We build handling robots for machine-shop and assembly cells, and need a pneumatic parallel gripper with two jaws: our size 125, long stroke.
It mostly holds rings and housings from the inside, and a loss of air must not let go of them.

1. Volume: 1,500 a year. Cost to make, with bought parts and assembly: 320 euros at most.
2. Payload: 5.4 kg gripped from inside, with friction of 0.1 at the fingers and a safety factor of 2. Now and then 2 kg gripped from outside, on the same terms.
3. Travel: 13 mm a jaw, both jaws together and centred. Opening force: 780 N at each jaw at 6 bar.
4. If the air fails, an inside grip keeps at least 300 N over both jaws, without electricity.
5. Supply: filtered air at 4 to 6.5 bar from the cell's 5/2 valve, through G1/8 ports and 6 mm tube. The full stroke must work both ways at 4 bar.
6. Full stroke within 0.15 s at 6 bar, with fingers of up to 1.5 kg each. Five million cycles, with regreasing allowed.
7. Each jaw withstands 2,800 N pulling it straight out of the body.
8. Room: 170 mm along the jaws' travel, 90 mm across with air fittings, 110 mm from the mounting face to the top of the finger centring. Mass without fingers: 2.2 kg.
9. Mounting: four M8 threads on 82 x 45 mm with two 12 mm centring seats; or M6 screws from the jaw side on the same pattern; or two M8 screws through the side, 82 mm apart.
10. Fingers: two M6 threads on each jaw, 24 mm apart, with 10 mm centring seats.
11. Sensing: flush M8 proximity switches of 1.5 mm range, or round 4 mm magnetic switches. Their switching points must be settable over the whole stroke, with the gripper on the robot and a part gripped.
12. Dry indoor cells, some of them dusty.

**Design reasoning**

**What sets the force**

A 5.4 kg part needs 5.4 × 9.81 × 2 / 0.1 = 1,060 N over both jaws. The 780 N a jaw asks for more, 1,560 N, so that sizes the drive. Two needs pull against each other. Springs must hold 300 N at the jaws without air, yet 4 bar must still overcome them and close the jaws fully.

**One wedge for both jaws**

A piston moves square to the jaws and pushes a hook with two slanted wings, one in a T-slot of each jaw. One rigid piece drives both jaws, so they stay centred without gears. Two bell cranks could do the same. With 15 mm arms they would swing 51° for 13 mm, their pins would slide in slots on a line contact, and they add cranks and pivots to the cost. Each wing pushes its jaw open on about 100 mm² of ground face.

The ramps lean 38° from the piston's axis, so 13 mm of jaw takes 16.6 mm of piston. Its stops allow 16.9 mm, to cover play and tolerances. With greased friction of 0.13 (7.4°), the jaws together give 1/tan(38° + 7.4°) − 0.13/cos 15° = 0.85 of the piston's force; the second term is the loss in the guide. At 0.17, when grease is due, it is 0.74. A 45° ramp would give only 0.64 when greased, or about 1,280 N from the same piston and springs. A 30° ramp needs 22.5 mm of piston travel, and the springs' extra rise would leave about 25 N for closing at 4 bar.

**An oval cylinder**

The bore is an oval of 65 x 47 mm, 2,581 mm², which gives 1,549 N at 6 bar. A round bore of that area is 57.3 mm across. With the same 2 mm of wall to the switch grooves, which reach 4.5 mm in from each face, the body would be about 70.1 mm thick. The elbows stand out 20.4 mm, so that makes 90.5 mm and misses the limit, with more metal to carry. The oval keeps the body at 60 mm.

The rod's bush sits in a neck that hangs into the cylinder, and the piston is a cup that reaches round it. Stacked instead of nested, the neck's 22.7 mm would take the height over the finger sleeves from 96 to 119 mm. An oval piston must not turn, so two flats on the rod's end clock it. Its rim clears the bore by 0.35 mm, and only the quad ring touches.

**Springs that hold, and still let 4 bar close**

Two nested springs push toward open: 10.5 and 5.6 N/mm, compressed 32.3 mm when open, give 520 N. Closed, they give 791 N. One spring of 5 mm wire leaves room for about four active coils, rises by 35 N/mm and reaches 1,100 N closed. The rod side gives only 0.4 × 2,427 = 971 N at 4 bar. Thinner wire would run at about 1,000 MPa; the nested pair stays at or below 870 MPa.

I allow 60 N for the seals under air, so 971 − 791 − 60 = 120 N is left to close at 4 bar.

**Guiding the jaws**

Each jaw has three trapezoidal ribs a side along its 61.5 mm, and stays within the housing's 151 mm length over the whole stroke. A 2,800 N pull spreads over six flanks, each 3.3 mm wide: 2,800 / (6 × 61.5 × 3.3) = 2.3 MPa, and about twice that at the outer end, because the fingers sit off the jaw's middle.

Jaws and hook are case-hardened 16MnCr5, ground where they slide. The housing is hard-anodised 7075. In steel, the two housings alone would pass the 2.2 kg limit.

**The blow at full opening**

The piston stops first, against a ring under the housing's boss. The jaws and fingers are then caught by two 4 mm ledges in each T-slot. I estimate up to 4.5 kN a jaw if someone fits an unthrottled 2.1 kg finger, above the brief's 1.5 kg; this is still to be tested. That is 4,500 / cos 38° / 2 = 2,850 N on each ledge, in bending. A sharp corner would multiply the stress at its root, so the root has a 1 mm radius and the wings carry 0.8 mm chamfers to clear it.

**Air and switches**

The left port feeds the spring side through a passage in the lower housing; the right port feeds the rod side through a riser and a 45° drilling in the cylinder's ceiling. Three small O-rings seal the passages at the joint. A plugged M5 port leads into the wedge room, so dusty cells can purge it. There is no wiring in the gripper, and hoses plug into two swivel elbows.

Round switches slide in C-grooves along both faces and read two magnets in the piston. M8 switches sit in slit brackets under the overhangs and read a steel cam in each jaw. A spindle turned from the jaw's end shifts the cam 13.4 mm, which covers the stroke.

**Making 1,500 a year**

The cost aim decides against castings. A die of, say, 30,000 euros adds 20 euros a piece in the first year, and guide, bore and seats would still need machining. So both housings, the piston, jaws and hook are cut from bar. The guide runs straight through, so it can be broached. The bore is polished after its hard coat, since an oval can't be honed.

The cover plate is laser cut from stainless sheet, and the nameplate is die cut from foil. The cams are milled from free-cutting steel, the groove stop from aluminium. The centring sleeves are turned from 42CrMo4, hardened and ground. The springs are coiled, ground, shot-peened and preset. The brackets are moulded in PA6-GF30. Jaws, cams and brackets each serve both sides. The bush, seals, magnets, screws, plugs and elbows are bought.

**Putting it together**

1. Press in the bush and fit the rod seal. Slide the jaws, with their cams, in from the ends.
2. Set the jaws 4.8 mm past open and lower the hook from the jaw side. It passes the cut-back lips, and over the last 6 mm its wings draw both jaws home.
3. Screw the piston, with its magnets and seals, to the rod from below.
4. Load springs, O-rings and sleeves into the lower housing, press the halves together and fit four M5 screws. Both sleeves sit at the back, so it goes on one way only.
5. Add cover plate, brackets, stop, plugs, elbows and nameplate.

For service, the lower housing must be held in a press, or by two fully threaded M6 x 120 cap screws with washers and nuts through the fixing holes: the springs push with 520 N and expand by 32 mm. These screws are to come in the box. They span 72 mm of housing and the 32 mm of expansion, which leaves 16 mm for washer and nut. Otherwise the housing would fly off when the four M5 screws come out, so a warning has to be laser-marked beside them.

**Check against the brief**

- Cost: not costed, so the 320 euros aren't shown; quotes and machining times are needed before release. Bar stock, shared pieces and bought parts serve it; the service screws and the set for outside grips add to it.
- Inside payload: met at 6 bar, with 1,480 N when grease is due, against 1,060 N. At 4 bar it is 1,100 N, a margin that the friction of long fingers can use up: to be tested.
- Outside payload: met at 6 bar, with (1,456 − 791 − 60) × 0.74 = 448 N, or 2.3 kg; with both springs 5% strong it's 2.1 kg, a margin to be measured. Missed at 4 bar, where 120 × 0.74 = 89 N holds 0.45 kg. With such strong springs, 2 kg takes 392 / 0.74 + 831 + 60 = 1,421 N, or 5.9 bar at the port, so a pressure switch in the right hose, beside the port, lets the robot lift an outside grip only from there up. Can the buyer accept this limit? If the air fails, the springs would open an outside grip and the part would fall: a piloted check valve in the same hose, just before the switch, traps the air, and its hand vent lets it out before service. Valve and switch come as a set for cells that grip from outside.
- Travel: met. The ramps have up to 0.06 / cos 38° = 0.08 mm of play, so 16.6 mm of piston would give only 16.6 × tan 38° − 0.08 = 12.89 mm. The jaws are centred within that play. The ring that stops the piston is therefore just 0.2 mm high, which allows 16.9 × tan 38° − 0.08 = 13.12 mm. That leaves 0.12 / tan 38° = 0.15 mm for the tolerances of the piston's stops: three lengths, in the two housings and the piston, each held within 0.05 mm.
- Opening force: (1,549 + 520 − 60) × 0.85 / 2 = 854 N a jaw when greased, but 740 N when grease is due. Missed at that point; a larger bore would cure it, at the cost of a thicker body. It's simpler to grease earlier, at a friction of 0.15, which keeps 2,009 × 0.79 / 2 = 794 N; the endurance test must give the interval and, with only 14 N to spare, confirm the force.
- Air failure: the 300 N are met, with (520 − 35) × 0.74 = 359 N. Not letting go is missed for heavier parts: at a friction of 0.1 this holds 359 × 0.1 / 9.81 = 3.7 kg, with no safety factor. With a factor of 2 it is 1.8 kg, and anything heavier needs fingers that hook under it. Their shape has to be worked out for each part.
- Full stroke at 4 bar: 120 N to spare, or 80 N with both springs 5% strong. The check valve takes 24 N of this for each 0.1 bar it needs to open, and an outside grip needs 5.9 bar behind it from a 6 bar supply, so one that opens at 0.1 bar or less must be chosen. Seals also stick after a long stop, so closing at 4 bar is to be tested with the valve fitted.
- 0.15 s and five million cycles: to be tested. The ledge root is the critical spot; I estimate its peak at 830 MPa with an unthrottled 2.1 kg finger. The springs cycle between 560 and 870 MPa, and their wire grade has still to be chosen for that life.
- 2,800 N pull: to be tested. The pressure on the ribs is low.
- Size: met. 151 mm long (limit 170), 80.4 mm across the elbows (90), 96 mm over the sleeves (110).
- Mass: met, 1.92 kg against 2.2 kg.
- Mounting, fingers and ports: met as given, with M8 threads and clear M6 holes on 82 x 45 mm, two 12 mm seats, two side holes for M8 82 mm apart, M6 finger threads 24 mm apart in 10 mm seats, and G1/8 ports.
- Switches: both kinds can be fitted and set over the whole stroke. Their sensing is to be tested: the M8 switch reads a flag 5 mm long, shorter than its own face, at 0.9 mm.
- Dust: the guide is open and relies on grease and purge air. To be tested.

Other weak spots: long fingers tilt the jaws in their ribs, which adds friction and costs force, so the force must be measured against finger length. Some walls are thin: 1 mm between the side-fixing bores and the guide's floor, 1.5 mm between those bores and the cylinder, and 1.3 mm between the guide and both the 45° drilling and the bores for the M6 heads. The 2,800 N pull and a test at 6.5 bar must prove them before release.

Open points, which the model below doesn't show yet:

- Needed before release: quotes and machining times, the tests named above, the springs' wire grade, hooked fingers for parts above 1.8 kg, greasing interval, the buyer's word on lifting from outside only at 5.9 bar or more.
- Still to be added: the service screws with their washers and nuts, the warning beside the M5 screws, and the set of check valve and pressure switch.

design.py (build123d, millimetres) builds the pieces and their assembly, and ends with product, the parts list, where each made piece names the folder of its shop programs. Its other words: bodies: what moves as one, the first standing still; joins: how the copies of a body hold; joints: a tree, each at 0 in the pose drawn; stops: copies that meet at the end of a range; couples: gears, screws, belts and cables; springs: their two ends; cables: drawn only; order: each copy with the way it comes from, and how far; show: about six seconds of the product at work; stands: false if it is held, hung or bolted down; mounted: what a wall, door or bench holds; part_of: the larger machine; yearly: how many are made in a year; spec: the ratings, loads, sizes and flows of such a product; aside: pushed off its place meanwhile; drives: what moves each axis; tools: tool points with their payload. Part 1 of 2:

FILE: design.py
"""Pneumatic two-jaw parallel gripper, size 125, long stroke, with opening springs."""

from math import radians, sqrt, tan
from typing import NamedTuple

from build123d import *


# The gripper's own frame: X along the jaws' travel, Y toward the face with the ports, Z from the base to the jaws.
RIGHT, LEFT, FRONT, BACK, UP, DOWN = (1, 0, 0), (-1, 0, 0), (0, 1, 0), (0, -1, 0), (0, 0, 1), (0, 0, -1)
SIDES = (-1, 1)
FOOT = (Align.CENTER, Align.CENTER, Align.MIN)
HANG = (Align.CENTER, Align.CENTER, Align.MAX)
LEAD = 0.3  # lead-in at holes, seats and spigots
DRILL_POINT = 140

# Outside
LENGTH, WIDTH, BODY_LENGTH = 151, 60, 100
FOOT_Z, NOTCH_Z, SHOULDER_Z, TOP_Z = 30, 37, 55.5, 92
NOTCH_LENGTH = 70
LAND_LENGTH, STEP_Z = NOTCH_LENGTH - 0.2, FOOT_Z - 0.1  # the spring housing seats on its land only, and is relieved at the feet
TAPER_LENGTH, BEVEL_DEPTH, BEVEL_ANGLE = 13, 7, 41
BEVEL_Z = TOP_Z - BEVEL_DEPTH * tan(radians(BEVEL_ANGLE))
FACET = 1  # width of the narrow facets on the edges of tapers and bevels
EDGE = 0.4

# Multi-tooth guide
FLOOR_Z = 68
JAW_WIDTH, RIB_HEIGHT, RIB_ROOT, FLANK_ANGLE = 22, 4.5, 3.8, 15
RIB_PITCH, RIB_RELIEF = 5.5, 1.2  # the ground flanks run out before the rib's root
RIB_Z = [70.5 + k * RIB_PITCH for k in range(3)]
FLANK_PLAY, SIDE_PLAY, TIP_PLAY, RIB_LEAD = 0.035, 0.1, 0.2, 1  # the housing's hard coat takes 0.013 of each play

# Base jaw, open
STROKE, JAW_TRAVEL = 13, 13.2  # the ramps' play and the tolerances of the piston's stops take up to 0.2
JAW_INNER, JAW_STEP, JAW_OUTER = 13.5, 37, 75
JAW_BOTTOM_Z, JAW_STEP_Z, JAW_TOP_Z = FLOOR_Z + 0.2, 90.3, 93
LIP_X, LIP_Z = 16, 85  # the T-slot's upper lip is cut back, so that the hook's wing can drop onto the ledges
FINGER_PITCH = 24
FINGER_X = [44 + k * FINGER_PITCH for k in range(2)]
SLEEVE_D, SLEEVE_BORE, SLEEVE_LENGTH, SLEEVE_PLAY, SLEEVE_SEAT = 10, 6.4, 6.5, 0.02, 3.5
FINGER_SCREW_GAP = (21.5, 23, 22.5, 22)  # left to right: with no fingers fitted, the heads stand off the jaws

# Wedge hook, open; ledge and wing are measured square to the ramp
RAMP_ANGLE = 38
PISTON_STROKE = round(JAW_TRAVEL / tan(radians(RAMP_ANGLE)), 1)
HEAD_LENGTH, HEAD_WIDTH, HEAD_HEIGHT, HEAD_LEAD = 40, 17, 12.7, 0.8
HEAD_Z = JAW_STEP_Z - HEAD_HEIGHT
HUB_X, WEB, WEB_FILLET, LEDGE, WING = 14, 7.4, 0.5, 4, 5
RAMP_PLAY, HOOK_PLAY = 0.03, 0.2
WING_SLOT, WEB_SLOT = HEAD_WIDTH + 2 * HOOK_PLAY, WEB + 2 * WEB_FILLET
ROOT_FILLET = 1  # at the roots of the jaw's lip and ledges, which stop jaw and finger at every full opening
RAMP = Plane((HUB_X, 0, HEAD_Z), x_dir=FRONT, z_dir=Vector(RIGHT).rotate(Axis.Y, -RAMP_ANGLE))
ACROSS_RAMP = Plane(RAMP.origin, x_dir=RAMP.z_dir, z_dir=RAMP.y_dir)
COUPLING_X = HEAD_LENGTH / 2 - LIP_X + 0.8  # the jaws take the hook so far out past their stroke, within 0.8
ROD_D, ROD_PLAY, ROD_END_Z, ROD_LEAD, ROD_FILLET = 14, 0.03, 27.5, 1.2, 0.5  # 14 f7
TANG_D, TANG_FLATS, TANG_PLAY, TANG_LENGTH = 12.9, 12, 0.06, 2.2  # two ground flats on the rod's end clock the oval piston
PISTON_SCREW_LENGTH, PISTON_SCREW_HOLE = 25, 6.4
PISTON_SCREW_GRIP = 12.5  # the rod's thread starts so far under the head: the screw stretches over two diameters and keeps its preload
WELL, WELL_Z = (41.2, 19, 3.1), 60.4  # the head dips into the channel's floor: length, width, corner

# Oval cylinder
BORE, CEILING_Z = (65, 47), 65.4
BORE_LEAD, SLOPE = 1.8, 20  # lead-in for the seals: depth, degrees
BOSS_GAP, BOSS_Z = 8.2, 57.7  # the boss round the well hangs into the cylinder, so far from its wall
PAD_D, PAD_HEIGHT = 28, 0.2  # the piston stops on this ring only, so that air reaches the rest of its face
NECK_D, NECK_Z, NECK_FILLET = 20, 35, 1  # carries the rod's bush and seal
BUSH_D, BUSH_LENGTH = 16, 20  # ISO 3547 wrapped bush
ROD_SEAL, ROD_SEAL_Z, ROD_GROOVE = (ROD_D, 2), 37.7, (17.4, 2.6)  # groove for a metric 14 x 2 O-ring: diameter, width

# The spring housing's spigot enters the bore and stops the piston; its O-ring seals radially, whatever the screws do
SPIGOT_Z, SPIGOT_PLAY = 42, 0.08
COVER_CORD, COVER_SEAL_Z, SPIGOT_GROOVE = 1.5, 40, (2, 1.15)  # groove for a metric 55 x 1.5 O-ring: width, depth from the bore
CHAMBER_GAP, CHAMBER_Z = 2.3, 6.5  # the spring chamber's wall stands so far inside the bore's

# Piston, open; its cup reaches down round the neck to the rod's end
RIM_Z, RIM_HEIGHT = SPIGOT_Z + PISTON_STROKE, 6
PISTON_TOP_Z, PISTON_Z = RIM_Z + RIM_HEIGHT, BOSS_Z - 3
PISTON_PLAY = 0.35  # bush, pilot and flats hold the rim within 0.3, so that only the quad ring touches the bore
RECESS_GAP, BELLY_GAP = BOSS_GAP - 0.5, CHAMBER_GAP + 0.5
CUP_D, CUP_Z = 24, 24
TANG_POCKET = (13.9, 4)  # diameter, corner
QUAD_CORD, QUAD_Z, QUAD_GROOVE = 2.62, RIM_Z + RIM_HEIGHT / 2, (3.2, 2.28)  # groove for an AS568-137 quad ring: width, depth from the bore
CENTRE_SEAL, PASSAGE_SEAL, SEAL_SEAT = (6.5, 1.5), (4, 1.5), 1.15
MAGNET, MAGNET_Y = (3, 6), 18.5

# Springs
# Two nested springs give 520 N open and 791 N closed; one alone would be too stiff to close at 4 bar
# They work between 560 and 870 MPa with Wahl's factor, and stay 6.8 mm from solid, as EN 13906-1 asks of cycled springs.
SPRING_Z, INNER_SEAT_Z = 3, PISTON_Z - 3
PILOT_HEIGHT, PILOT_PLAY, PILOT_LEAD = 4, 0.5, 0.4
OUTER_SPRING = {"wire": 4, "outer": 40.5, "active_coils": 5, "free_length": 84, "fitted_length": PISTON_Z - SPRING_Z}
INNER_SPRING = {"wire": 3, "outer": 31.4, "active_coils": 6.25, "free_length": 81, "fitted_length": INNER_SEAT_Z - SPRING_Z}
OUTER_PILOT_D, INNER_PILOT_D = [spring["outer"] - 2 * spring["wire"] - PILOT_PLAY for spring in (OUTER_SPRING, INNER_SPRING)]
SPRING_SEAT_D, SEAT_LEAD = OUTER_SPRING["outer"] + PILOT_PLAY, 1.2
HUB = [(OUTER_PILOT_D, INNER_SEAT_Z), (INNER_PILOT_D, INNER_SEAT_Z - PILOT_HEIGHT), (CUP_D, CUP_Z)]  # steps under the piston: diameter, end

# Cover plate
PLATE, PLATE_THICKNESS, PLATE_EDGE, PLATE_Z, PLATE_PITCH = (44, 44, 4.5), 2, 0.25, 90.8, 35
PLATE_POCKET = (PLATE[0] + 0.6, PLATE[1] + 0.6, PLATE[2] + 0.3)
PLATE_SCREWS = [(x * PLATE_PITCH / 2, y * PLATE_PITCH / 2) for x in SIDES for y in SIDES]
PLATE_HOLE, PLATE_SINK = 3.4, 6.72  # for ISO 10642 M3

# C-grooves for round 4 mm magnetic switches
GROOVE_X, GROOVE_Y, GROOVE_D, GROOVE_MOUTH, GROOVE_DEPTH, GROOVE_END_Z = 3, 27.6, 4.2, 3.2, 3.7, 80.2
DIMPLE_D, DIMPLE_Z = 1.4, 9.5  # on the land between the front grooves
STOP_LENGTH, STOP_AT_Z, STOP_PLAY, STOP_HEIGHT, STOP_SCREW_LENGTH = 5, 55.5, 0.2, 2, 4
STOP_NECK, STOP_FILLET = GROOVE_MOUTH - STOP_PLAY, 1  # the fillet lies under the groove's lips

# Nameplate
LABEL, LABEL_THICKNESS, LABEL_AT = (43.4, 11.4), 0.25, (-31.5, 77.8)
LABEL_POCKET, LABEL_DEPTH = (LABEL[0] + 0.6, LABEL[1] + 0.6), 0.3

# Brackets for M8 x 1 proximity switches
SENSOR_X, SENSOR_D = 59, 8
BRACKET_WIDTH, BRACKET_HEIGHT, BRACKET_CORNER, BRACKET_SLIT, DRAFT = 11.5, 17, 1, 1, 0.5
BRACKET_FRONT, BRACKET_BACK, BRACKET_SCREW_Y, BRACKET_GRIP = 10, -13, -8.5, 6.5
BRACKET_HOLE, BRACKET_BORE = 3.4, 6.5  # ISO 273 and DIN 974-1 for ISO 4762 M3
BRACKET_Y = (BRACKET_FRONT + BRACKET_BACK) / 2
BRACKET_SEAT, BRACKET_Z = (BRACKET_WIDTH + 0.2, 28, 3.2), SHOULDER_Z + 1
CLAMP_X, CLAMP_Y, CLAMP_Z, CLAMP_HOLE, CLAMP_FLATS = 2.9, 6.4, 9, 2.7, 5.1

# Switch cams lie in a pocket under each jaw. A key from the jaw's end turns the spindle that shifts them over the whole stroke,
# with the switch fitted and the work gripped; a set screw behind the spindle then clamps it
CAM_LENGTH, CAM_WIDTH, CAM_FLAG, CAM_HEIGHT, CAM_PLAY, CAM_Z = 5, 8, 1.1, 6.6, 0.2, 68.4
CAM_NUT, CAM_NUT_X, CAM_NUT_CORNER, CAM_RELIEF = 3.6, -3.3, 1.3, 1.8  # the nut is set back, out of the switch's range
CAM_POCKET_X, CAM_POCKET_CORNER, CAM_SLOT_Z, CAM_ROOF_Z = (53.5, 71), 2.2, 69.7, CAM_Z + CAM_HEIGHT + CAM_PLAY
CAM_POCKET = (CAM_POCKET_X[1] - CAM_POCKET_X[0], CAM_WIDTH + CAM_PLAY, CAM_POCKET_CORNER)
SPINDLE_Z, SPINDLE_LENGTH, SPINDLE_TIP, CAM_SCREW_LENGTH = 72.7, 20, 2.3, 3
SWITCH_GAP = 0.9  # a flush switch of 1.5 mm range is pushed home against a shoulder, so far from the cam
CAM_X = (-SENSOR_X, SENSOR_X + STROKE)  # set to report open on the left and closed on the right

# Air
PORT_X, PORT_Z, PURGE_Z, PLUG_LENGTH = 31, 45, 82.2, 5
ELBOW_SWIVEL, ELBOW_HEIGHT, ELBOW_THREAD, TUBE_D = (10, 25), 15, 5, 6
AIR_D, FEED_X, FEED_ANGLE = 3.5, 40, 20
INLET_D, INLET_WIDTH, INLET_Z = 32, 3, 22  # a crescent slot joins feed A to the spring chamber
RISER_D, RISER_AT, OUTLET_D, OUTLET_X = 4, (30, 19.5), 5, 15.5  # port B's riser meets a drilling at 45 degrees from the cylinder's ceiling
RISER_TOP_Z = CEILING_Z + RISER_AT[0] - OUTLET_X
OUTLET_START = (OUTLET_X - OUTLET_D / 2, RISER_AT[1], CEILING_Z - OUTLET_D / 2)
OUTLET_RUN = Vector(*RISER_AT, RISER_TOP_Z) - Vector(OUTLET_START)

# Fixing patterns
FIX_X, FIX_Y, FIX_Z = 41, 22.5, 60
FIXINGS = [(x * FIX_X, y * FIX_Y) for x in SIDES for y in SIDES]
LOCATED = [(s * FIX_X, -s * FIX_Y) for s in SIDES]
KEYED = [(s * FIX_X, -FIX_Y) for s in SIDES]  # both sleeves at the back: the spring housing goes on one way only
COVER_SCREWS = [(x * 22, y * 24.5) for x in SIDES for y in SIDES]
FEEDS = [(s * FEED_X, 0) for s in SIDES]


class Holes(NamedTuple):
    """Like holes: where they open, the way they run in, and their full diameter's depth. With a pitch they are tapped."""

    mouths: list
    way: tuple
    d: float
    depth: float
    pitch: float = 0
    flat: bool = False
    lead: float = 0

    @property
    def core(self):
        return round(self.d - self.pitch, 1) if self.pitch else self.d

    @property
    def core_depth(self):
        return self.depth + 2 * self.pitch


def level(points, z):
    return [(x, y, z) for x, y in points]


def pair(x, y, z):
    return [(s * x, y, z) for s in SIDES]


def feed_drilling(side):
    """From the floor of a main port, through its mouth, to the direct feed in the foot."""
    way = Vector(BACK).rotate(Axis.Z, side * FEED_ANGLE)
    return Holes([tuple(Vector(side * FEED_X, 0, PORT_Z) - way * 22)], tuple(way), AIR_D, 23)


# Holes of the housing
PORTS = Holes(pair(PORT_X, WIDTH / 2, PORT_Z), BACK, 9.728, 9.5, 0.907, lead=0.1)  # G1/8, ISO 228
PURGE_PORT = Holes([(0, WIDTH / 2, PURGE_Z)], BACK, 5, 7, 0.8, lead=0.4)
PURGE_WAY = Holes(PURGE_PORT.mouths, BACK, PURGE_PORT.core, 20)
FRONT_BORES = Holes(pair(FIX_X, WIDTH / 2, FIX_Z), BACK, 14, 40, flat=True, lead=0.2)  # for ISO 4762 M8
BACK_SEATS = Holes(pair(FIX_X, -WIDTH / 2, FIX_Z), FRONT, 12, 3, flat=True, lead=LEAD)  # 12 H7
BACK_HOLES = Holes(BACK_SEATS.mouths, FRONT, 9, 21)
RISER = Holes([(*RISER_AT, NOTCH_Z)], UP, RISER_D, RISER_TOP_Z + 2 - NOTCH_Z)
OUTLET = Holes([OUTLET_START], tuple(OUTLET_RUN.normalized()), OUTLET_D, round(OUTLET_RUN.length, 1))
FEED_RISERS = Holes(level(FEEDS, FOOT_Z), UP, RISER_D, PORT_Z + 2 - FOOT_Z)
FEED_WAYS = [feed_drilling(s) for s in SIDES]
TOP_BORES = Holes(level(FIXINGS, TOP_Z), DOWN, 11, 20, flat=True, lead=LEAD)  # for ISO 4762 M6
FOOT_HOLES = Holes(level(FIXINGS, FOOT_Z), UP, 6.6, 43)  # clear M6
FOOT_SEATS = Holes(level(KEYED, FOOT_Z), UP, SLEEVE_D, SLEEVE_SEAT, flat=True, lead=LEAD)  # 10 H7
COVER_THREADS = Holes(level(COVER_SCREWS, NOTCH_Z), UP, 5, 10.5, 0.8, lead=0.2)
PLATE_THREADS = Holes(level(PLATE_SCREWS, PLATE_Z), DOWN, 3, 6.8, 0.5, lead=0.2)
ROD_BORE = Holes([(0, 0, NECK_Z)], UP, ROD_D + 0.2, WELL_Z - NECK_Z, flat=True, lead=LEAD)  # clears the rod
BUSH_SEAT = Holes([(0, 0, WELL_Z)], DOWN, BUSH_D, BUSH_LENGTH + 0.2, flat=True, lead=LEAD)  # 16 H7
SENSOR_HOLES = Holes(pair(SENSOR_X, 0, BRACKET_Z), UP, 8.5, CAM_Z - SWITCH_GAP - BRACKET_Z, flat=True)
SENSOR_WINDOWS = Holes(SENSOR_HOLES.mouths, UP, 6.8, FLOOR_Z + 1 - BRACKET_Z)  # too small for the switch's M8 barrel
BRACKET_THREADS = Holes(pair(SENSOR_X, BRACKET_SCREW_Y, BRACKET_Z), UP, 3, 6.5, 0.5)

# Holes of the spring housing
BASE_THREADS = Holes(level(FIXINGS, 0), UP, 8, 17, 1.25, lead=LEAD)
BASE_HOLES = Holes(BASE_THREADS.mouths, UP, BASE_THREADS.core, FOOT_Z + 1)
BASE_SEATS = Holes(level(LOCATED, 0), UP, 12, 3, flat=True, lead=LEAD)  # 12 H7
JOINT_SEATS = Holes(level(KEYED, STEP_Z), DOWN, SLEEVE_D, SLEEVE_SEAT, flat=True, lead=LEAD)  # 10 H7
SCREW_BORES = Holes(level(COVER_SCREWS, 0), UP, 9, 6, flat=True)  # for ISO 4762 M5
SCREW_HOLES = Holes(SCREW_BORES.mouths, UP, 5.3, NOTCH_Z + 1)
FEED_PORTS = Holes(level(FEEDS, 0), UP, 5, 7, 0.8, lead=0.25)
FEED_HOLES = Holes(FEED_PORTS.mouths, UP, FEED_PORTS.core, FOOT_Z + 1)
PASSAGE_SEATS = Holes(FEED_RISERS.mouths + RISER.mouths, DOWN, 7.2, SEAL_SEAT, flat=True)  # for metric 4 x 1.5 O-rings
HEAD_ROOM = Holes([(0, 0, CHAMBER_Z)], DOWN, 13, CHAMBER_Z - SPRING_Z, flat=True)  # for the piston screw, closed

# Holes of the moving pieces
FINGER_SEATS = Holes([(x, 0, JAW_TOP_Z) for x in FINGER_X], DOWN, SLEEVE_D, SLEEVE_SEAT, flat=True, lead=LEAD)  # 10 H7
FINGER_THREADS = Holes(FINGER_SEATS.mouths, DOWN, 6, 15, 1, flat=True)
CAM_THREAD = Holes([(CAM_NUT_X - CAM_NUT / 2, 0, SPINDLE_Z - CAM_Z)], RIGHT, 3, CAM_NUT + 1, 0.5)
LOCK_THREAD = Holes([(JAW_OUTER, 0, SPINDLE_Z)], LEFT, 4, 5.5, 0.7, lead=0.1)
SPINDLE_SINK = (LOCK_THREAD.core - SPINDLE_TIP) / 2 / tan(radians(DRILL_POINT / 2))  # the spindle's tip centres in the drill's cone
SPINDLE_SEAT = Holes(LOCK_THREAD.mouths, LEFT, LOCK_THREAD.core, round(CAM_SCREW_LENGTH + SPINDLE_LENGTH - SPINDLE_SINK, 2))
ROD_RELIEF = Holes([(0, 0, ROD_END_Z)], UP, PISTON_SCREW_HOLE, CUP_Z + PISTON_SCREW_GRIP - ROD_END_Z, lead=0.1)
ROD_THREAD = Holes(ROD_RELIEF.mouths, UP, 6, CUP_Z + PISTON_SCREW_LENGTH + 2 - ROD_END_Z, 1)
CUP_BORE = Holes([(0, 0, BOSS_Z)], DOWN, NECK_D + 0.8, BOSS_Z - NECK_Z + 0.5, flat=True, lead=0.8)
ROD_SEAT = Holes([(0, 0, BOSS_Z - CUP_BORE.depth)], DOWN, ROD_D, 5, flat=True, lead=LEAD)  # 14 H7
TANG_POCKET_Z = BOSS_Z - CUP_BORE.depth - ROD_SEAT.depth
CENTRE_SEAT = Holes([(0, 0, ROD_END_Z)], DOWN, 9.8, SEAL_SEAT, flat=True)
PISTON_HOLE = Holes(CENTRE_SEAT.mouths, DOWN, PISTON_SCREW_HOLE, ROD_END_Z + 1 - CUP_Z)
MAGNET_SEATS = Holes([(0, s * MAGNET_Y, PISTON_TOP_Z) for s in SIDES], DOWN, MAGNET[0] + 0.1, MAGNET[1] + 0.2, flat=True, lead=0.2)
STOP_THREAD = Holes([(0, 0, STOP_HEIGHT)], DOWN, 2, 5, 0.4)


def sink(*sets):
    """Cuts sets of holes from the part being built."""
    for holes in sets:
        r = holes.core / 2
        with Locations(*[Plane(mouth, z_dir=holes.way) for mouth in holes.mouths]):
            Cylinder(r, holes.core_depth, align=FOOT, mode=Mode.SUBTRACT)
            if holes.pitch:
                Cylinder(holes.d / 2, holes.depth, align=FOOT, mode=Mode.SUBTRACT)
            if holes.lead:
                Cone(holes.d / 2 + holes.lead, holes.d / 2, holes.lead, align=FOOT, mode=Mode.SUBTRACT)
            if not holes.flat:
                with Locations((0, 0, holes.core_depth)):
                    Cone(r, 0, r / tan(radians(DRILL_POINT / 2)), align=FOOT, mode=Mode.SUBTRACT)


def at_height(z):
    return Plane.XY.offset(z)


def inside_bore(gap):
    return [size - 2 * gap for size in BORE]


def flare(depth):
    """How much a side a lead-in of that depth opens."""
    return depth * tan(radians(SLOPE))


def seal_groove(z, width, depth):
    """Cuts an oval groove round the part being built."""
    with BuildSketch(at_height(z), mode=Mode.PRIVATE) as groove:
        SlotOverall(*BORE)
        SlotOverall(*inside_bore(depth), mode=Mode.SUBTRACT)
    extrude(groove.sketch, amount=width / 2, both=True, mode=Mode.SUBTRACT)


def on_face(side):
    """The front (1) or the back (-1), looking into the metal; the sketch's y is Z."""
    return Plane((0, side * WIDTH / 2, 0), x_dir=(side, 0, 0), z_dir=(0, -side, 0))


def clipped(length, along, across, width=WIDTH):
    """The points of a rectangle whose corners are cut off."""
    quarter = [(length / 2, width / 2 - across), (length / 2 - along, width / 2)]
    half = quarter + [(-x, y) for x, y in reversed(quarter)]
    return half + [(-x, -y) for x, y in half]


def rib_half(y, play=0.0):
    """Half a rib's thickness at y from the middle plane."""
    return RIB_ROOT / 2 - play - (y - JAW_WIDTH / 2) * tan(radians(FLANK_ANGLE))


def guide_section(wall, tip, bottom, top, play=0.0, relief=0.0):
    """The corners (y, z) of a section with three ribs a side."""
    flank = [(y, rib_half(max(y, wall + relief), play)) for y in sorted({wall, wall + relief, tip})]
    half = [(wall, bottom)]
    for z in RIB_Z:
        half += [(y, z - h) for y, h in flank] + [(y, z + h) for y, h in reversed(flank)]
    half.append((wall, top))
    return half + [(-y, z) for y, z in reversed(half)]


CHANNEL = guide_section(JAW_WIDTH / 2 + SIDE_PLAY, JAW_WIDTH / 2 + RIB_HEIGHT + TIP_PLAY, FLOOR_Z, TOP_Z + 1)
JAW_PLAN = clipped(JAW_OUTER - JAW_INNER, RIB_LEAD, RIB_LEAD, JAW_WIDTH + 2 * RIB_HEIGHT)
CAM_NUT_PLAN = [(CAM_NUT_X + x, y) for x, y in clipped(CAM_NUT, CAM_NUT_CORNER, CAM_NUT_CORNER, CAM_WIDTH)]


def corner_faces(sx, sy):
    """At one corner of the guide: the planes of taper and bevel, and the ends and normal of each facet there."""
    peak = Vector(sx * (LENGTH / 2 - TAPER_LENGTH), sy * WIDTH / 2, BEVEL_Z)
    tip = Vector(sx * LENGTH / 2, sy * (WIDTH / 2 - BEVEL_DEPTH), TOP_Z)
    face = Vector(0, sy, 0)
    taper = Vector(sx * BEVEL_DEPTH, sy * TAPER_LENGTH, 0).normalized()
    bevel = Vector(0, sy * (TOP_Z - BEVEL_Z), BEVEL_DEPTH).normalized()
    edges = [(peak, Vector(peak.X, peak.Y, SHOULDER_Z), face, taper), (peak, tip, taper, bevel),
             (peak, Vector(0, peak.Y, peak.Z), face, bevel), (tip, Vector(0, tip.Y, tip.Z), bevel, Vector(UP))]
    facets = []
    for start, end, one, other in edges:
        normal = (one + other).normalized()
        sunk = normal * (FACET / 2 * tan(radians(one.get_angle(other) / 2)))
        facets.append((start - sunk, end - sunk, normal))
    return [Plane(peak, z_dir=taper), Plane(peak, z_dir=bevel)], facets


def groove_bores(start, end):
    return Holes([(x * GROOVE_X, y * GROOVE_Y, start) for x in SIDES for y in SIDES], UP, GROOVE_D, end - start)


HOUSING_GROOVES = groove_bores(NOTCH_Z, GROOVE_END_Z - GROOVE_MOUTH / 2)
COVER_GROOVES = groove_bores(0, NOTCH_Z + 1)


def make_housing():
    with BuildPart() as housing:
        with BuildSketch(at_height(FOOT_Z)):
            Polygon(*clipped(BODY_LENGTH, EDGE, EDGE))
        extrude(amount=SHOULDER_Z - FOOT_Z)
        with Locations((0, 0, SHOULDER_Z)):
            Box(LENGTH, WIDTH, TOP_Z - SHOULDER_Z, align=FOOT)
        for sx in SIDES:
            for sy in SIDES:
                slopes, facets = corner_faces(sx, sy)
                for plane in slopes + [Plane(start, z_dir=normal) for start, _, normal in facets]:
                    split(bisect_by=plane, keep=Keep.BOTTOM)
        with Locations((0, 0, NOTCH_Z)):
            Box(NOTCH_LENGTH, WIDTH, NOTCH_Z - FOOT_Z, align=HANG, mode=Mode.SUBTRACT)

        # Cylinder, with the boss and neck that hang into it
        with BuildSketch(at_height(NOTCH_Z)):
            SlotOverall(*BORE)
        extrude(amount=CEILING_Z - NOTCH_Z, mode=Mode.SUBTRACT)
        with BuildSketch(at_height(NOTCH_Z)):
            SlotOverall(*inside_bore(-flare(BORE_LEAD)))
        extrude(amount=2 * BORE_LEAD, taper=SLOPE, mode=Mode.SUBTRACT)
        with BuildSketch(at_height(BOSS_Z + PAD_HEIGHT)):
            SlotOverall(*inside_bore(BOSS_GAP))
        extrude(amount=CEILING_Z - BOSS_Z - PAD_HEIGHT)
        with BuildSketch(Plane.XZ) as neck:
            Polygon((0, NECK_Z), (NECK_D / 2, NECK_Z), (NECK_D / 2, BOSS_Z), (PAD_D / 2, BOSS_Z), (PAD_D / 2, WELL_Z), (0, WELL_Z), align=None)
            fillet(neck.vertices().sort_by_distance((NECK_D / 2, BOSS_Z))[0], NECK_FILLET)
        revolve(axis=Axis.Z)

        # Guide, well and the seats of plate and brackets
        with BuildSketch(Plane.YZ):
            Polygon(*CHANNEL, align=None)
        extrude(amount=LENGTH / 2, both=True, mode=Mode.SUBTRACT)
        with BuildSketch(at_height(WELL_Z)):
            RectangleRounded(*WELL)
        extrude(amount=FLOOR_Z - WELL_Z, mode=Mode.SUBTRACT)
        with BuildSketch(at_height(PLATE_Z)):
            RectangleRounded(*PLATE_POCKET)
        extrude(amount=TOP_Z - PLATE_Z, mode=Mode.SUBTRACT)
        with BuildSketch(at_height(SHOULDER_Z)):
            with Locations(*pair(SENSOR_X, BRACKET_Y, 0)):
                RectangleRounded(*BRACKET_SEAT)
        extrude(amount=BRACKET_Z - SHOULDER_Z, mode=Mode.SUBTRACT)

        # Sensor grooves and the nameplate's pocket
        for side in SIDES:
            with BuildSketch(on_face(side)):
                with Locations(*pair(GROOVE_X, (FOOT_Z + GROOVE_END_Z) / 2, 0)):
                    SlotOverall(GROOVE_END_Z - FOOT_Z, GROOVE_MOUTH, rotation=90)
            extrude(amount=GROOVE_DEPTH, mode=Mode.SUBTRACT)
        with BuildSketch(on_face(1)):
            with Locations(LABEL_AT):
                SlotOverall(*LABEL_POCKET)
        extrude(amount=LABEL_DEPTH, mode=Mode.SUBTRACT)

        sink(HOUSING_GROOVES, ROD_BORE, BUSH_SEAT, SENSOR_HOLES, SENSOR_WINDOWS, BRACKET_THREADS, PLATE_THREADS, COVER_THREADS)
        with Locations((0, 0, ROD_SEAL_Z)):
            Cylinder(ROD_GROOVE[0] / 2, ROD_GROOVE[1], mode=Mode.SUBTRACT)
        sink(FRONT_BORES, BACK_HOLES, BACK_SEATS, TOP_BORES, FOOT_HOLES, FOOT_SEATS)
        sink(PORTS, PURGE_WAY, PURGE_PORT, RISER, OUTLET, FEED_RISERS, *FEED_WAYS)
    return housing.part


def make_spring_housing():
    with BuildPart() as cover:
        with BuildSketch():
            Polygon(*clipped(BODY_LENGTH, EDGE, EDGE))
        extrude(amount=STEP_Z)
        Box(LAND_LENGTH, WIDTH, NOTCH_Z, align=FOOT)

        # Spigot
        with BuildSketch(at_height(NOTCH_Z)):
            SlotOverall(*inside_bore(SPIGOT_PLAY))
        extrude(amount=SPIGOT_Z - NOTCH_Z)
        chamfer(cover.edges().group_by(Axis.Z)[-1], LEAD)
        seal_groove(COVER_SEAL_Z, *SPIGOT_GROOVE)

        # Chamber: a pocket centres the outer spring, a hub the inner one
        with BuildSketch(at_height(CHAMBER_Z)):
            SlotOverall(*inside_bore(CHAMBER_GAP))
        extrude(amount=SPIGOT_Z - CHAMBER_Z, mode=Mode.SUBTRACT)
        hub, seat = INNER_PILOT_D / 2, SPRING_SEAT_D / 2
        with BuildSketch(Plane.XZ):
            Polygon((hub, SPRING_Z), (seat, SPRING_Z), (seat, CHAMBER_Z - SEAT_LEAD), (seat + flare(SEAT_LEAD), CHAMBER_Z),
                    (hub - PILOT_LEAD, CHAMBER_Z), (hub, CHAMBER_Z - PILOT_LEAD), align=None)
        revolve(axis=Axis.Z, mode=Mode.SUBTRACT)
        with Locations((INLET_D / 2 - FEED_X, 0, INLET_Z)):
            Cylinder(INLET_D / 2, INLET_WIDTH, align=FOOT, mode=Mode.SUBTRACT)

        # Sensor grooves and holes
        for side in SIDES:
            with BuildSketch(on_face(side)):
                with Locations(*pair(GROOVE_X, NOTCH_Z / 2, 0)):
                    Rectangle(GROOVE_MOUTH, NOTCH_Z)
            extrude(amount=WIDTH / 2 - GROOVE_Y, mode=Mode.SUBTRACT)
        with Locations(on_face(1).location * Pos(0, DIMPLE_Z)):
            Cone(DIMPLE_D / 2, 0, DIMPLE_D / 2, align=FOOT, mode=Mode.SUBTRACT)
        sink(COVER_GROOVES, BASE_HOLES, BASE_THREADS, BASE_SEATS, JOINT_SEATS)
        sink(SCREW_HOLES, SCREW_BORES, FEED_HOLES, FEED_PORTS, PASSAGE_SEATS, HEAD_ROOM)
    return cover.part


def make_base_jaw():
    with BuildPart() as jaw:
        with BuildSketch(Plane.YZ.offset(JAW_INNER)):
            Polygon(*guide_section(JAW_WIDTH / 2, JAW_WIDTH / 2 + RIB_HEIGHT, JAW_BOTTOM_Z, JAW_TOP_Z, FLANK_PLAY, RIB_RELIEF), align=None)
        extrude(amount=JAW_OUTER - JAW_INNER)
        with BuildSketch():
            with Locations(((JAW_INNER + JAW_OUTER) / 2, 0)):
                Polygon(*JAW_PLAN)
        extrude(amount=JAW_TOP_Z, mode=Mode.INTERSECT)
        with Locations((0, 0, JAW_STEP_Z)):
            Box(2 * JAW_STEP, WIDTH, JAW_TOP_Z - JAW_STEP_Z, align=FOOT, mode=Mode.SUBTRACT)
        with BuildSketch(Plane.XZ):
            with Locations((0, LIP_Z)):
                RectangleRounded(2 * LIP_X, JAW_TOP_Z - LIP_Z, ROOT_FILLET, align=FOOT[1:])
        extrude(amount=WIDTH / 2, both=True, mode=Mode.SUBTRACT)

        # The slanted T-slot: room for the hook's hub, its web and its wing
        for width, start, depth in ((WING_SLOT, HOOK_PLAY, -HUB_X), (WEB_SLOT, 0, LEDGE)):
            with BuildSketch(RAMP.offset(start)):
                Rectangle(width, WIDTH)
            extrude(amount=depth, mode=Mode.SUBTRACT)
        with BuildSketch(ACROSS_RAMP) as slot:
            with Locations((LEDGE + WING / 2, 0)):
                Rectangle(WING, WING_SLOT)
            fillet(slot.vertices().group_by(Axis.X)[0], ROOT_FILLET)
        extrude(amount=WIDTH / 2, both=True, mode=Mode.SUBTRACT)

        # The switch cam's pocket, and the slot for its flag
        with BuildSketch(at_height(JAW_BOTTOM_Z)):
            with Locations((sum(CAM_POCKET_X) / 2, 0)):
                RectangleRounded(*CAM_POCKET)
        extrude(amount=CAM_ROOF_Z - JAW_BOTTOM_Z, mode=Mode.SUBTRACT)
        with Locations((JAW_OUTER, 0, JAW_BOTTOM_Z)):
            Box(*CAM_POCKET[:2], CAM_SLOT_Z - JAW_BOTTOM_Z, align=FOOT, mode=Mode.SUBTRACT)
        sink(FINGER_THREADS, FINGER_SEATS, SPINDLE_SEAT, LOCK_THREAD)
    return jaw.part


def ramp_x(offset, z):
    """Where the plane at that offset from the hub's flank passes height z."""
    return HUB_X + (offset - (z - HEAD_Z) * RAMP.z_dir.Z) / RAMP.z_dir.X


def make_wedge_hook():
    with BuildPart() as hook:
        with Locations((HEAD_LENGTH / 4, 0, HEAD_Z)):
            Box(HEAD_LENGTH / 2, HEAD_WIDTH, HEAD_HEIGHT, align=FOOT)
        split(bisect_by=RAMP.offset(LEDGE + WING - RAMP_PLAY), keep=Keep.BOTTOM)
        chamfer(hook.edges().filter_by(Axis.Y, reverse=True).filter_by_position(Axis.X, HEAD_LEAD, HEAD_LENGTH), HEAD_LEAD)

        # The jaws' ledges run in two grooves on each side; the wing's chamfers clear their roots
        with BuildSketch(ACROSS_RAMP):
            with Locations(*[((LEDGE + RAMP_PLAY) / 2, s * HEAD_WIDTH / 2) for s in SIDES]):
                RectangleRounded(LEDGE + RAMP_PLAY, HEAD_WIDTH - WEB, WEB_FILLET)
            with Locations(*[(LEDGE + RAMP_PLAY, s * HEAD_WIDTH / 2) for s in SIDES]):
                RegularPolygon(HEAD_LEAD, 4)
        extrude(amount=HEAD_LENGTH, both=True, mode=Mode.SUBTRACT)
        mirror(about=Plane.YZ)

        # Rod, with a taper that opens its seal, and the tang
        rod, tang, shoulder = (ROD_D - ROD_PLAY) / 2, TANG_D / 2, ROD_END_Z + TANG_LENGTH
        with BuildSketch(Plane.XZ):
            Polygon((0, ROD_END_Z), (tang - LEAD, ROD_END_Z), (tang, ROD_END_Z + LEAD), (tang, shoulder), (rod, shoulder + ROD_LEAD),
                    (rod, HEAD_Z), (0, HEAD_Z), align=None)
        revolve(axis=Axis.Z)
        fillet(hook.edges().filter_by(GeomType.CIRCLE).sort_by_distance((0, 0, HEAD_Z))[0], ROD_FILLET)
        with Locations(*[(0, s * (TANG_FLATS - TANG_PLAY + ROD_D) / 2, ROD_END_Z) for s in SIDES]):
            Box(ROD_D, ROD_D, TANG_LENGTH, align=FOOT, mode=Mode.SUBTRACT)
        sink(ROD_THREAD, ROD_RELIEF)
    return hook.part


def make_piston():
    with BuildPart() as piston:
        with BuildSketch(at_height(RIM_Z)):
            SlotOverall(*inside_bore(PISTON_PLAY))
        extrude(amount=RIM_HEIGHT)
        chamfer(piston.edges().filter_by(Axis.Z, reverse=True), LEAD)
        seal_groove(QUAD_Z, *QUAD_GROOVE)

        # The belly passes into the spigot; the hub's steps centre the springs
        with BuildSketch(at_height(PISTON_Z)):
            SlotOverall(*inside_bore(BELLY_GAP))
        extrude(amount=RIM_Z - PISTON_Z)
        chamfer(piston.edges().group_by(Axis.Z)[0], LEAD)
        for d, z in HUB:
            with Locations((0, 0, z)):
                Cylinder(d / 2, PISTON_Z - z, align=FOOT)
            chamfer(piston.edges().sort_by(Axis.Z)[0], PILOT_LEAD)

        # Room for boss and neck, and the rod's seat
        with BuildSketch(at_height(BOSS_Z)):
            SlotOverall(*inside_bore(RECESS_GAP))
        extrude(amount=PISTON_TOP_Z - BOSS_Z, mode=Mode.SUBTRACT)
        with BuildSketch(at_height(ROD_END_Z)) as pocket:
            Circle(TANG_POCKET[0] / 2)
            Rectangle(CUP_D, TANG_FLATS, mode=Mode.INTERSECT)
            fillet(pocket.edges().filter_by(GeomType.LINE).vertices(), TANG_POCKET[1])
        extrude(amount=TANG_POCKET_Z - ROD_END_Z, mode=Mode.SUBTRACT)
        sink(CUP_BORE, ROD_SEAT, CENTRE_SEAT, PISTON_HOLE, MAGNET_SEATS)
    return piston.part


def coil(sizes):
    with BuildPart() as spring:
        with BuildSketch():
            Circle(sizes["outer"] / 2)
            Circle(sizes["outer"] / 2 - sizes["wire"], mode=Mode.SUBTRACT)
        extrude(amount=sizes["fitted_length"])
    return spring.part


def make_outer_spring():
    return coil(OUTER_SPRING)


def make_inner_spring():
    return coil(INNER_SPRING)


def make_cover_plate():
    with BuildPart() as plate:
        with BuildSketch():
            RectangleRounded(*PLATE)
        extrude(amount=PLATE_THICKNESS)
        fillet(plate.edges().group_by(Axis.Z)[-1], PLATE_EDGE)
        with Locations(*level(PLATE_SCREWS, PLATE_THICKNESS)):
            CounterSinkHole(PLATE_HOLE / 2, PLATE_SINK / 2, counter_sink_angle=90)
    return plate.part


def make_centring_sleeve():
    with BuildPart() as sleeve:
        Cylinder((SLEEVE_D - SLEEVE_PLAY) / 2, SLEEVE_LENGTH, align=FOOT)
        chamfer(sleeve.edges().filter_by(GeomType.CIRCLE), LEAD)
        Hole(SLEEVE_BORE / 2)
    return sleeve.part


def clamp_plane(side):
    return Plane((side * CLAMP_X, CLAMP_Y, CLAMP_Z), x_dir=UP, z_dir=(side, 0, 0))


def make_sensor_bracket(bored=True):
    """Stands on its seat; the switch's bore is the Z axis."""
    with BuildPart() as bracket:
        with BuildSketch():
            with Locations((0, BRACKET_Y)):
                RectangleRounded(BRACKET_WIDTH, BRACKET_FRONT - BRACKET_BACK, BRACKET_CORNER)
        extrude(amount=BRACKET_HEIGHT, taper=DRAFT)
        fillet(bracket.edges().group_by(Axis.Z)[-1], 0.6)
        with BuildSketch(Plane.XZ):
            Trapezoid(BRACKET_SLIT + 2 * BRACKET_HEIGHT * tan(radians(DRAFT)), BRACKET_HEIGHT, 90 + DRAFT, align=FOOT[1:])
        extrude(amount=-BRACKET_FRONT, mode=Mode.SUBTRACT)
        if bored:
            Hole(SENSOR_D / 2)
        with Locations((0, BRACKET_SCREW_Y, BRACKET_GRIP)):
            Hole(BRACKET_HOLE / 2)
            Cone(BRACKET_BORE / 2, BRACKET_BORE / 2 + 0.1, BRACKET_HEIGHT - BRACKET_GRIP, align=FOOT, mode=Mode.SUBTRACT)

        # An ISO 4762 M2.5 screw and its ISO 4032 nut close the bore on the switch, from either side; they stay slack until one is fitted
        with Locations(clamp_plane(1)):
            Hole(CLAMP_HOLE / 2)
        with BuildSketch(*map(clamp_plane, SIDES)):
            RegularPolygon(CLAMP_FLATS / 2, 6, major_radius=False)
        extrude(amount=BRACKET_WIDTH, mode=Mode.SUBTRACT)
    return bracket.part


STOP_D = GROOVE_D - STOP_PLAY
STOP_LIFT = (sqrt(GROOVE_D**2 - GROOVE_MOUTH**2) - sqrt(STOP_D**2 - GROOVE_MOUTH**2)) / 2  # its screw jacks it against the lips
STOP_SCREW_Y = GROOVE_Y - sqrt(GROOVE_D**2 - 1.5**2) / 2 + STOP_SCREW_LENGTH  # the 1.5 mm tip bears on the groove's floor


def make_groove_stop():
    """Lies along Y, with its neck toward +Z. Aluminium holds the set screw without creep, and leaves the magnets' field alone."""
    with BuildPart() as stop:
        with BuildSketch(Plane.XZ) as section:
            Circle(STOP_D / 2)
            Rectangle(STOP_NECK, STOP_HEIGHT, align=FOOT[1:])
            fillet(section.vertices().filter_by_position(Axis.Y, STOP_HEIGHT / 2, STOP_HEIGHT - STOP_PLAY), STOP_FILLET)
        extrude(amount=STOP_LENGTH / 2, both=True)
        sink(STOP_THREAD)
    return stop.part


def make_switch_cam():
    """Stands on the face that the switch reads; the flag passes under the jaw's end wall."""
    with BuildPart() as cam:
        with BuildSketch():
            Polygon(*CAM_NUT_PLAN, align=None)
        extrude(amount=CAM_HEIGHT)
        Box(CAM_LENGTH, CAM_WIDTH, CAM_FLAG, align=FOOT)
        with Locations((-CAM_LENGTH, 0, 0)):
            Box(CAM_LENGTH, CAM_WIDTH, CAM_RELIEF, align=FOOT, mode=Mode.SUBTRACT)
        sink(CAM_THREAD)
    return cam.part


def make_nameplate():
    with BuildPart() as label:
        with BuildSketch():
            SlotOverall(*LABEL)
        extrude(amount=LABEL_THICKNESS)
    return label.part


# Bought parts


def shank(d, length):
    """In the part being built: a thread from z = 0 down, with its chamfered tip."""
    tip = min(0.12 * d, 0.6)
    Cylinder(d / 2, length - tip, align=HANG)
    with Locations((0, 0, -length)):
        Cone(d / 2 - tip, d / 2, tip, align=FOOT)


def hexagon(z, across):
    with BuildSketch(at_height(z), mode=Mode.PRIVATE) as key:
        RegularPolygon(across / 2, 6, major_radius=False, rotation=30)
    return key.sketch


def make_cap_screw(d, length):
    head, key = {2.5: (4.5, 2), 3: (5.5, 2.5), 5: (8.5, 4), 6: (10, 5)}[d]
    with BuildPart() as screw:
        Cylinder(head / 2, d, align=FOOT)
        chamfer(screw.edges().sort_by(Axis.Z)[-1], d / 10)
        shank(d, length)
        extrude(hexagon(d, key), amount=-0.55 * d, mode=Mode.SUBTRACT)
    return screw.part


def make_piston_screw():
    with BuildPart() as screw:
        with BuildSketch(Plane.XZ):
            with BuildLine():
                Polyline((2.4, 3.3), (0, 3.3), (0, 0), (5.25, 0), (5.25, 0.5))
                RadiusArc((5.25, 0.5), (2.4, 3.3), -6)
            make_face()
        revolve(axis=Axis.Z)
        shank(ROD_THREAD.d, PISTON_SCREW_LENGTH)
        extrude(hexagon(3.3, 4), amount=-2.1, mode=Mode.SUBTRACT)
    return screw.part


def make_set_screw(d, length):
    with BuildPart() as screw:
        shank(d, length)
        extrude(hexagon(0, {2: 0.9, 3: 1.5, 4: 2}[d]), amount=-1.6, mode=Mode.SUBTRACT)
    return screw.part


def make_port_plug():
    with BuildPart() as plug:
        shank(PURGE_PORT.d, PLUG_LENGTH)
        chamfer(plug.edges().sort_by(Axis.Z)[-1], 0.4)
        with BuildSketch():
            Circle(1.4)
            with PolarLocations(1.5, 6):
                Circle(0.5, mode=Mode.SUBTRACT)
        extrude(amount=-2, mode=Mode.SUBTRACT)
    return plug.part


def make_plate_screw():
    with BuildPart() as screw:
        Cone(1.5, PLATE_SINK / 2, PLATE_SINK / 2 - 1.5, align=HANG)
        shank(3, 8)
        extrude(hexagon(0, 2), amount=-1.3, mode=Mode.SUBTRACT)
    return screw.part


def make_rod_bush():
    with BuildPart() as bush:
        Cylinder(BUSH_D / 2, BUSH_LENGTH, align=FOOT)
        Hole(ROD_D / 2)
        chamfer(bush.edges().filter_by(GeomType.CIRCLE), LEAD)
    return bush.part


def make_clamp_nut():
    with BuildPart() as nut:
        extrude(hexagon(0, 5), amount=2)
        Hole(1.25)
    return nut.part


def make_o_ring(bore, cord):
    with BuildPart() as ring:
        Torus((bore + cord) / 2, cord / 2)
    return ring.part


def oval_ring(groove, cord, lobe=0.0):
    """A ring stretched round an oval groove, drawn at its free section; with lobes it is a quad ring."""
    length, width = inside_bore(groove[1] / 2)
    with BuildPart() as seal:
        with BuildSketch(mode=Mode.PRIVATE) as path:
            SlotOverall(length, width)
        with BuildSketch(Plane.YZ.offset((length - width) / 2)):
            with Locations((width / 2, 0)):
                if lobe:
                    Rectangle(0.75 * cord, 0.75 * cord)
                    with GridLocations(cord - lobe, cord - lobe, 2, 2):
                        Circle(lobe / 2)
                else:
                    Circle(cord / 2)
        sweep(path=path.wire())
    return seal.part


def make_piston_seal():
    return oval_ring(QUAD_GROOVE, QUAD_CORD, lobe=1.1)


def make_cover_seal():
    return oval_ring(SPIGOT_GROOVE, COVER_CORD)


def make_magnet():
    with BuildPart() as magnet:
        Cylinder(MAGNET[0] / 2, MAGNET[1], align=FOOT)
        chamfer(magnet.edges().filter_by(GeomType.CIRCLE), 0.15)
    return magnet.part


# The push-in elbow stands on z = 0, the housing's face; its socket points along +Y.
SOCKET = Axis((0, 0, ELBOW_HEIGHT), FRONT)
HEXAGON_Z, COLLAR_Z = 4.4, 9.5
COLLET_SEAT = [(TUBE_D / 2, 8), (4.2, 8), (4.6, 10), (4.2, 10), (4.2, 12.7)]
RING_CATCH = [(3.5, 10), (3.9, 10), (3.5, 9)]


def make_elbow_stud():
    with BuildPart() as stud:
        extrude(hexagon(HEXAGON_Z, 10), amount=COLLAR_Z - HEXAGON_Z)
        with BuildSketch(Plane.XZ):
            Polygon((0, HEXAGON_Z), (4.9, HEXAGON_Z), (6, HEXAGON_Z + 0.6), (6, COLLAR_Z - 0.6), (4.9, COLLAR_Z), (0, COLLAR_Z), align=None)
        revolve(axis=Axis.Z, mode=Mode.INTERSECT)
        with Locations((0, 0, HEXAGON_Z)):
            shank(PORTS.d, HEXAGON_Z + ELBOW_THREAD)
        with Locations((0, 0, COLLAR_Z)):
            CounterBoreHole(2.2, 3.2, 5)
    return stud.part


def make_elbow_body():
    with BuildPart() as body:
        with BuildSketch(Plane.XZ):
            with BuildLine():
                Polyline((0, ELBOW_HEIGHT + 3.5), (0, COLLAR_Z - 5), (3.2, COLLAR_Z - 5), (3.2, COLLAR_Z), (4.3, COLLAR_Z),
                         (4.3, COLLAR_Z + 0.7), (3.3, COLLAR_Z + 1.5), (3.3, ELBOW_HEIGHT + 0.2))
                RadiusArc((3.3, ELBOW_HEIGHT + 0.2), (0, ELBOW_HEIGHT + 3.5), -3.3)
            make_face()
        revolve(axis=Axis.Z)
        with BuildSketch(at_height(ELBOW_HEIGHT)) as barrel:
            Polygon((0, -1.5), (4, -1.5), (4, 4.5), (5.25, 4.5), (5.25, 10), (4.85, 11.2), (4.85, 12.7), (0, 12.7), align=None)
            fillet(barrel.vertices().group_by(Axis.Y)[0].sort_by(Axis.X)[-1], 1.8)
        revolve(axis=SOCKET)

        # One rib runs up the back of the knee, and one along the barrel; both run out in the dome
        with BuildSketch(Plane.YZ):
            Polygon((-4.1, COLLAR_Z + 0.5), (0, COLLAR_Z + 0.5), (5, ELBOW_HEIGHT), (5, ELBOW_HEIGHT + 4.8), (1, ELBOW_HEIGHT + 4.4),
                    (-2, ELBOW_HEIGHT + 1.8), (-3.4, ELBOW_HEIGHT + 1.8), (-4.1, ELBOW_HEIGHT + 1), align=None)
        extrude(amount=0.5, both=True)

        # Air way, tube socket and the seat of the collet
        Cylinder(2, ELBOW_HEIGHT + 1, align=FOOT, mode=Mode.SUBTRACT)
        with BuildSketch(at_height(ELBOW_HEIGHT)):
            Polygon((0, -0.5), (2.2, -0.5), (2.2, 2.5), (TUBE_D / 2, 2.5), *COLLET_SEAT, (0, 12.7), align=None)
        revolve(axis=SOCKET, mode=Mode.SUBTRACT)
    return body.part

def make_elbow_collet():
    with BuildPart() as collet:
        with BuildSketch(at_height(ELBOW_HEIGHT)):
            Polygon(*COLLET_SEAT, (4.8, 12.7), (4.8, 13.3), (3.5, 13.3), *RING_CATCH, (TUBE_D / 2, 9), align=None)
        revolve(axis=SOCKET)
    return collet.part


def make_elbow_release_ring():
    with BuildPart() as ring:
        with BuildSketch(at_height(ELBOW_HEIGHT)) as section:
            Polygon((3.1, 9), *RING_CATCH[::-1], (3.5, 13.5), (5.4, 13.5), (5.4, 14.9), (3.1, 14.9), align=None)
            fillet(section.vertices().group_by(Axis.X)[-1], 0.3)
        revolve(axis=SOCKET)
    return ring.part


LYING = Pos(0, 0, WIDTH / 2) * Rot(90, 0, 0)


def put(point, out=UP, x_dir=None):
    """The place of a part whose own Z points along out."""
    return LYING * Plane(point, x_dir=x_dir or (FRONT if out[0] else RIGHT), z_dir=out).location


def seated(holes, depth=0.0):
    """A place in each hole, so far under its mouth and looking out."""
    return [put(Vector(mouth) + Vector(holes.way) * depth, tuple(-Vector(holes.way))) for mouth in holes.mouths]


def spot(x, y, z):
    return [x, -z, y + WIDTH / 2]


def toward(way):
    return [way[0], -way[2], way[1]]


if __name__ == "__main__":
    jaw, cam, bracket, plug = make_base_jaw(), make_switch_cam(), make_sensor_bracket(), make_port_plug()
    sleeve, finger_screw = make_centring_sleeve(), make_cap_screw(6, 35)
    fingers = sorted(s * x for s in SIDES for x in FINGER_X)
    jaw_ends = [put((s * JAW_OUTER, 0, SPINDLE_Z), (s, 0, 0)) for s in SIDES]
    brackets = [put(point, DOWN, LEFT) for point in SENSOR_HOLES.mouths]
    elbows = [place * Rot(0, 0, -angle) for place, angle in zip(seated(PORTS), ELBOW_SWIVEL)]
    assembly = Compound(children=[
        LYING * make_housing(),  # Housing-1
        LYING * make_spring_housing(),  # Spring housing-1
        LYING * Rot(0, 0, 180) * jaw,  # Base jaw-1
        LYING * jaw,  # Base jaw-2
        LYING * make_wedge_hook(),  # Wedge hook-1
        LYING * make_piston(),  # Piston-1
        put((0, 0, QUAD_Z)) * make_piston_seal(),  # Piston seal-1
        put((0, 0, ROD_END_Z - SEAL_SEAT / 2)) * make_o_ring(*CENTRE_SEAL),  # Centre seal-1
        put((0, 0, ROD_SEAL_Z)) * make_o_ring(*ROD_SEAL),  # Rod seal-1
        seated(BUSH_SEAT, BUSH_SEAT.depth)[0] * make_rod_bush(),  # Rod bush-1
        put((0, 0, CUP_Z), DOWN) * make_piston_screw(),  # Piston screw-1
        *[place * make_magnet() for place in seated(MAGNET_SEATS, MAGNET_SEATS.depth)],  # Magnet
        put((0, 0, SPRING_Z)) * make_outer_spring(),  # Outer spring-1
        put((0, 0, SPRING_Z)) * make_inner_spring(),  # Inner spring-1
        put((0, 0, COVER_SEAL_Z)) * make_cover_seal(),  # Cover seal-1
        *[place * make_o_ring(*PASSAGE_SEAL) for place in seated(PASSAGE_SEATS, SEAL_SEAT / 2)],  # Passage seal
        *[place * make_cap_screw(5, 40) for place in seated(SCREW_BORES, SCREW_BORES.depth)],  # Cover screw
        put((0, 0, PLATE_Z)) * make_cover_plate(),  # Cover plate-1
        *[place * make_plate_screw() for place in seated(PLATE_THREADS, -PLATE_THICKNESS)],  # Plate screw
        *[put((x, 0, CAM_Z), UP, end) * cam for x, end in zip(CAM_X, (LEFT, RIGHT))],  # Switch cam
        *[place * Pos(0, 0, -CAM_SCREW_LENGTH) * make_set_screw(CAM_THREAD.d, SPINDLE_LENGTH) for place in jaw_ends],  # Cam spindle
        *[place * make_set_screw(LOCK_THREAD.d, CAM_SCREW_LENGTH) for place in jaw_ends],  # Cam screw
        *[place * bracket for place in brackets],  # Sensor bracket
        *[place * make_cap_screw(3, 12) for place in seated(BRACKET_THREADS, -BRACKET_GRIP)],  # Bracket screw
        *[place * clamp_plane(-s).location * make_cap_screw(2.5, 8) for s, place in zip(SIDES, brackets)],  # Clamp screw
        *[place * clamp_plane(s).location * Rot(0, 0, 30) * make_clamp_nut() for s, place in zip(SIDES, brackets)],  # Clamp nut
        put((-GROOVE_X, GROOVE_Y + STOP_LIFT, STOP_AT_Z), FRONT) * make_groove_stop(),  # Groove stop-1
        put((-GROOVE_X, STOP_SCREW_Y, STOP_AT_Z), FRONT) * make_set_screw(STOP_THREAD.d, STOP_SCREW_LENGTH),  # Stop screw-1
        *[place * plug for port in (PURGE_PORT, FEED_PORTS) for place in seated(port, port.lead)],  # Port plug
        *[place * make_elbow_stud() for place in seated(PORTS)],  # Elbow stud
        *[place * make_elbow_body() for place in elbows],  # Elbow body
        *[place * make_elbow_collet() for place in elbows],  # Elbow collet
        *[place * make_elbow_release_ring() for place in elbows],  # Elbow release ring
        put((LABEL_AT[0], WIDTH / 2 - LABEL_DEPTH, LABEL_AT[1]), FRONT) * make_nameplate(),  # Nameplate-1
        *[put((x, 0, JAW_TOP_Z - SLEEVE_SEAT)) * sleeve for x in fingers],  # Centring sleeve
        *[place * sleeve for place in seated(JOINT_SEATS, SLEEVE_SEAT)],  # Centring sleeve
        *[put((x, 0, JAW_TOP_Z + gap)) * finger_screw for x, gap in zip(fingers, FINGER_SCREW_GAP)],  # Finger screw
    ])


def copies(name, *numbers):
    return [f"{name}-{n}" for n in numbers]


def step(names, side, travel):
    return {"put": names, "from": toward(side), "travel": travel}


def jaw_group(n, end):
    return {"group": f"jaw {n}", "steps": [
        {"put": [f"Base jaw-{n}"]}, step([f"Switch cam-{n}"], DOWN, 10), step([f"Cam spindle-{n}"], end, 30), step([f"Cam screw-{n}"], end, 8)]}


def bracket_group(n, inside, outside):
    return {"group": f"bracket {n}", "steps": [
        {"put": [f"Sensor bracket-{n}"]}, step([f"Clamp nut-{n}"], inside, 8), step([f"Clamp screw-{n}"], outside, 15)]}


def jaw_body(n):
    return [f"Base jaw-{n}", f"Switch cam-{n}", f"Cam spindle-{n}", f"Cam screw-{n}",
            *copies("Centring sleeve", 2 * n - 1, 2 * n), *copies("Finger screw", 2 * n - 1, 2 * n)]


def elbow(n):
    return [f"Elbow {part}-{n}" for part in ("stud", "body", "collet", "release ring")]


ALUMINIUM, CASE_STEEL = "aluminium 7075-T6", "case-hardening steel 16MnCr5"
HARD_COAT, BLACK_COAT = "#85744f anodised aluminium", "#1c1c1e anodised aluminium"
ELBOW = "push-in swivel elbow R1/8 for 6 mm tube, 10 bar, with thread sealant"
SPRINGS = {"Outer spring-1": PISTON_Z, "Inner spring-1": INNER_SEAT_Z}
BAR = 6
THRUST = 1550  # N: 6 bar on the oval's 2,580 mm2
# Ramps and ribs run in PTFE slideway grease, bore and seals in pneumatic seal grease.
# With its friction of 0.13 the jaws together give 0.85 of the piston's force; the seals take 35 N vented and 60 N under air.
# That is 1,710 N opening at 6 bar (1,480 N at a friction of 0.17, when grease is due), and 415 N on the springs alone.
# 4 bar on the rod side (970 N) closes the jaws fully against 791 N of springs and the seals, with 120 N to spare.
# The payload is for an inside grip under air, with friction of 0.1 at the fingers and a safety factor of 2 or more. On the same
# terms an outside grip (515 N) holds 2.6 kg and the springs alone 2 kg; heavier work then needs fingers that hook under it.

product = {
    "name": "Pneumatic two-jaw parallel gripper, size 125, with opening springs",
    "yearly": 1500,
    "pieces": {
        "Housing": {"folder": "housing", "material": ALUMINIUM, "finish": HARD_COAT},
        "Spring housing": {"folder": "spring_housing", "material": ALUMINIUM, "finish": HARD_COAT},
        "Base jaw": {"folder": "base_jaw", "material": CASE_STEEL, "finish": "blackened steel"},
        "Wedge hook": {"folder": "wedge_hook", "material": CASE_STEEL, "finish": "steel"},
        "Piston": {"folder": "piston", "material": ALUMINIUM, "finish": HARD_COAT},
        "Outer spring": {"folder": "outer_spring", "material": "spring steel", "finish": "steel"},
        "Inner spring": {"folder": "inner_spring", "material": "spring steel", "finish": "steel"},
        "Cover plate": {"folder": "cover_plate", "material": "stainless steel 304", "finish": "stainless steel"},
        "Centring sleeve": {"folder": "centring_sleeve", "material": "alloy steel 42CrMo4", "finish": "steel"},
        "Switch cam": {"folder": "switch_cam", "material": "free-cutting steel 11SMnPb30", "finish": "blackened steel"},
        "Sensor bracket": {"folder": "sensor_bracket", "material": "PA6-GF30", "finish": "black plastic"},
        "Groove stop": {"folder": "groove_stop", "material": ALUMINIUM, "finish": BLACK_COAT},
        "Nameplate": {"folder": "nameplate", "material": "PET", "finish": "#0f47b8 plastic"},
        "Piston seal": {"bought": "quad ring AS568-137 NBR 70", "material": "rubber NBR", "finish": "black rubber", "grams": 1.2},
        "Cover seal": {"bought": "O-ring 55 x 1.5 NBR 70", "material": "rubber NBR", "finish": "black rubber", "grams": 0.4},
        "Centre seal": {"bought": "ORING 6.5x1.5", "material": "rubber NBR"},
        "Rod seal": {"bought": "ORING 14x2", "material": "rubber NBR"},
        "Rod bush": {"bought": "wrapped bush ISO 3547 14x16x20, PTFE-lined", "material": "steel", "finish": "zinc steel", "grams": 7},
        "Passage seal": {"bought": "ORING 4x1.5", "material": "rubber NBR"},
        "Magnet": {"bought": "MAGNET 3x6"},
        "Piston screw": {"bought": f"ISO7380 M6x{PISTON_SCREW_LENGTH}", "finish": "blackened steel"},
        "Cover screw": {"bought": "ISO4762 M5x40", "finish": "blackened steel"},
        "Plate screw": {"bought": "ISO10642 M3x8", "finish": "stainless steel"},
        "Cam spindle": {"bought": "ISO4026 M3x20"},
        "Cam screw": {"bought": "ISO4026 M4x3"},
        "Bracket screw": {"bought": "ISO4762 M3x12", "finish": "blackened steel"},
        "Clamp screw": {"bought": "ISO4762 M2.5x8", "finish": "blackened steel"},
        "Clamp nut": {"bought": "ISO4032 M2.5", "finish": "blackened steel"},
        "Stop screw": {"bought": "ISO4026 M2x4", "finish": "stainless steel"},
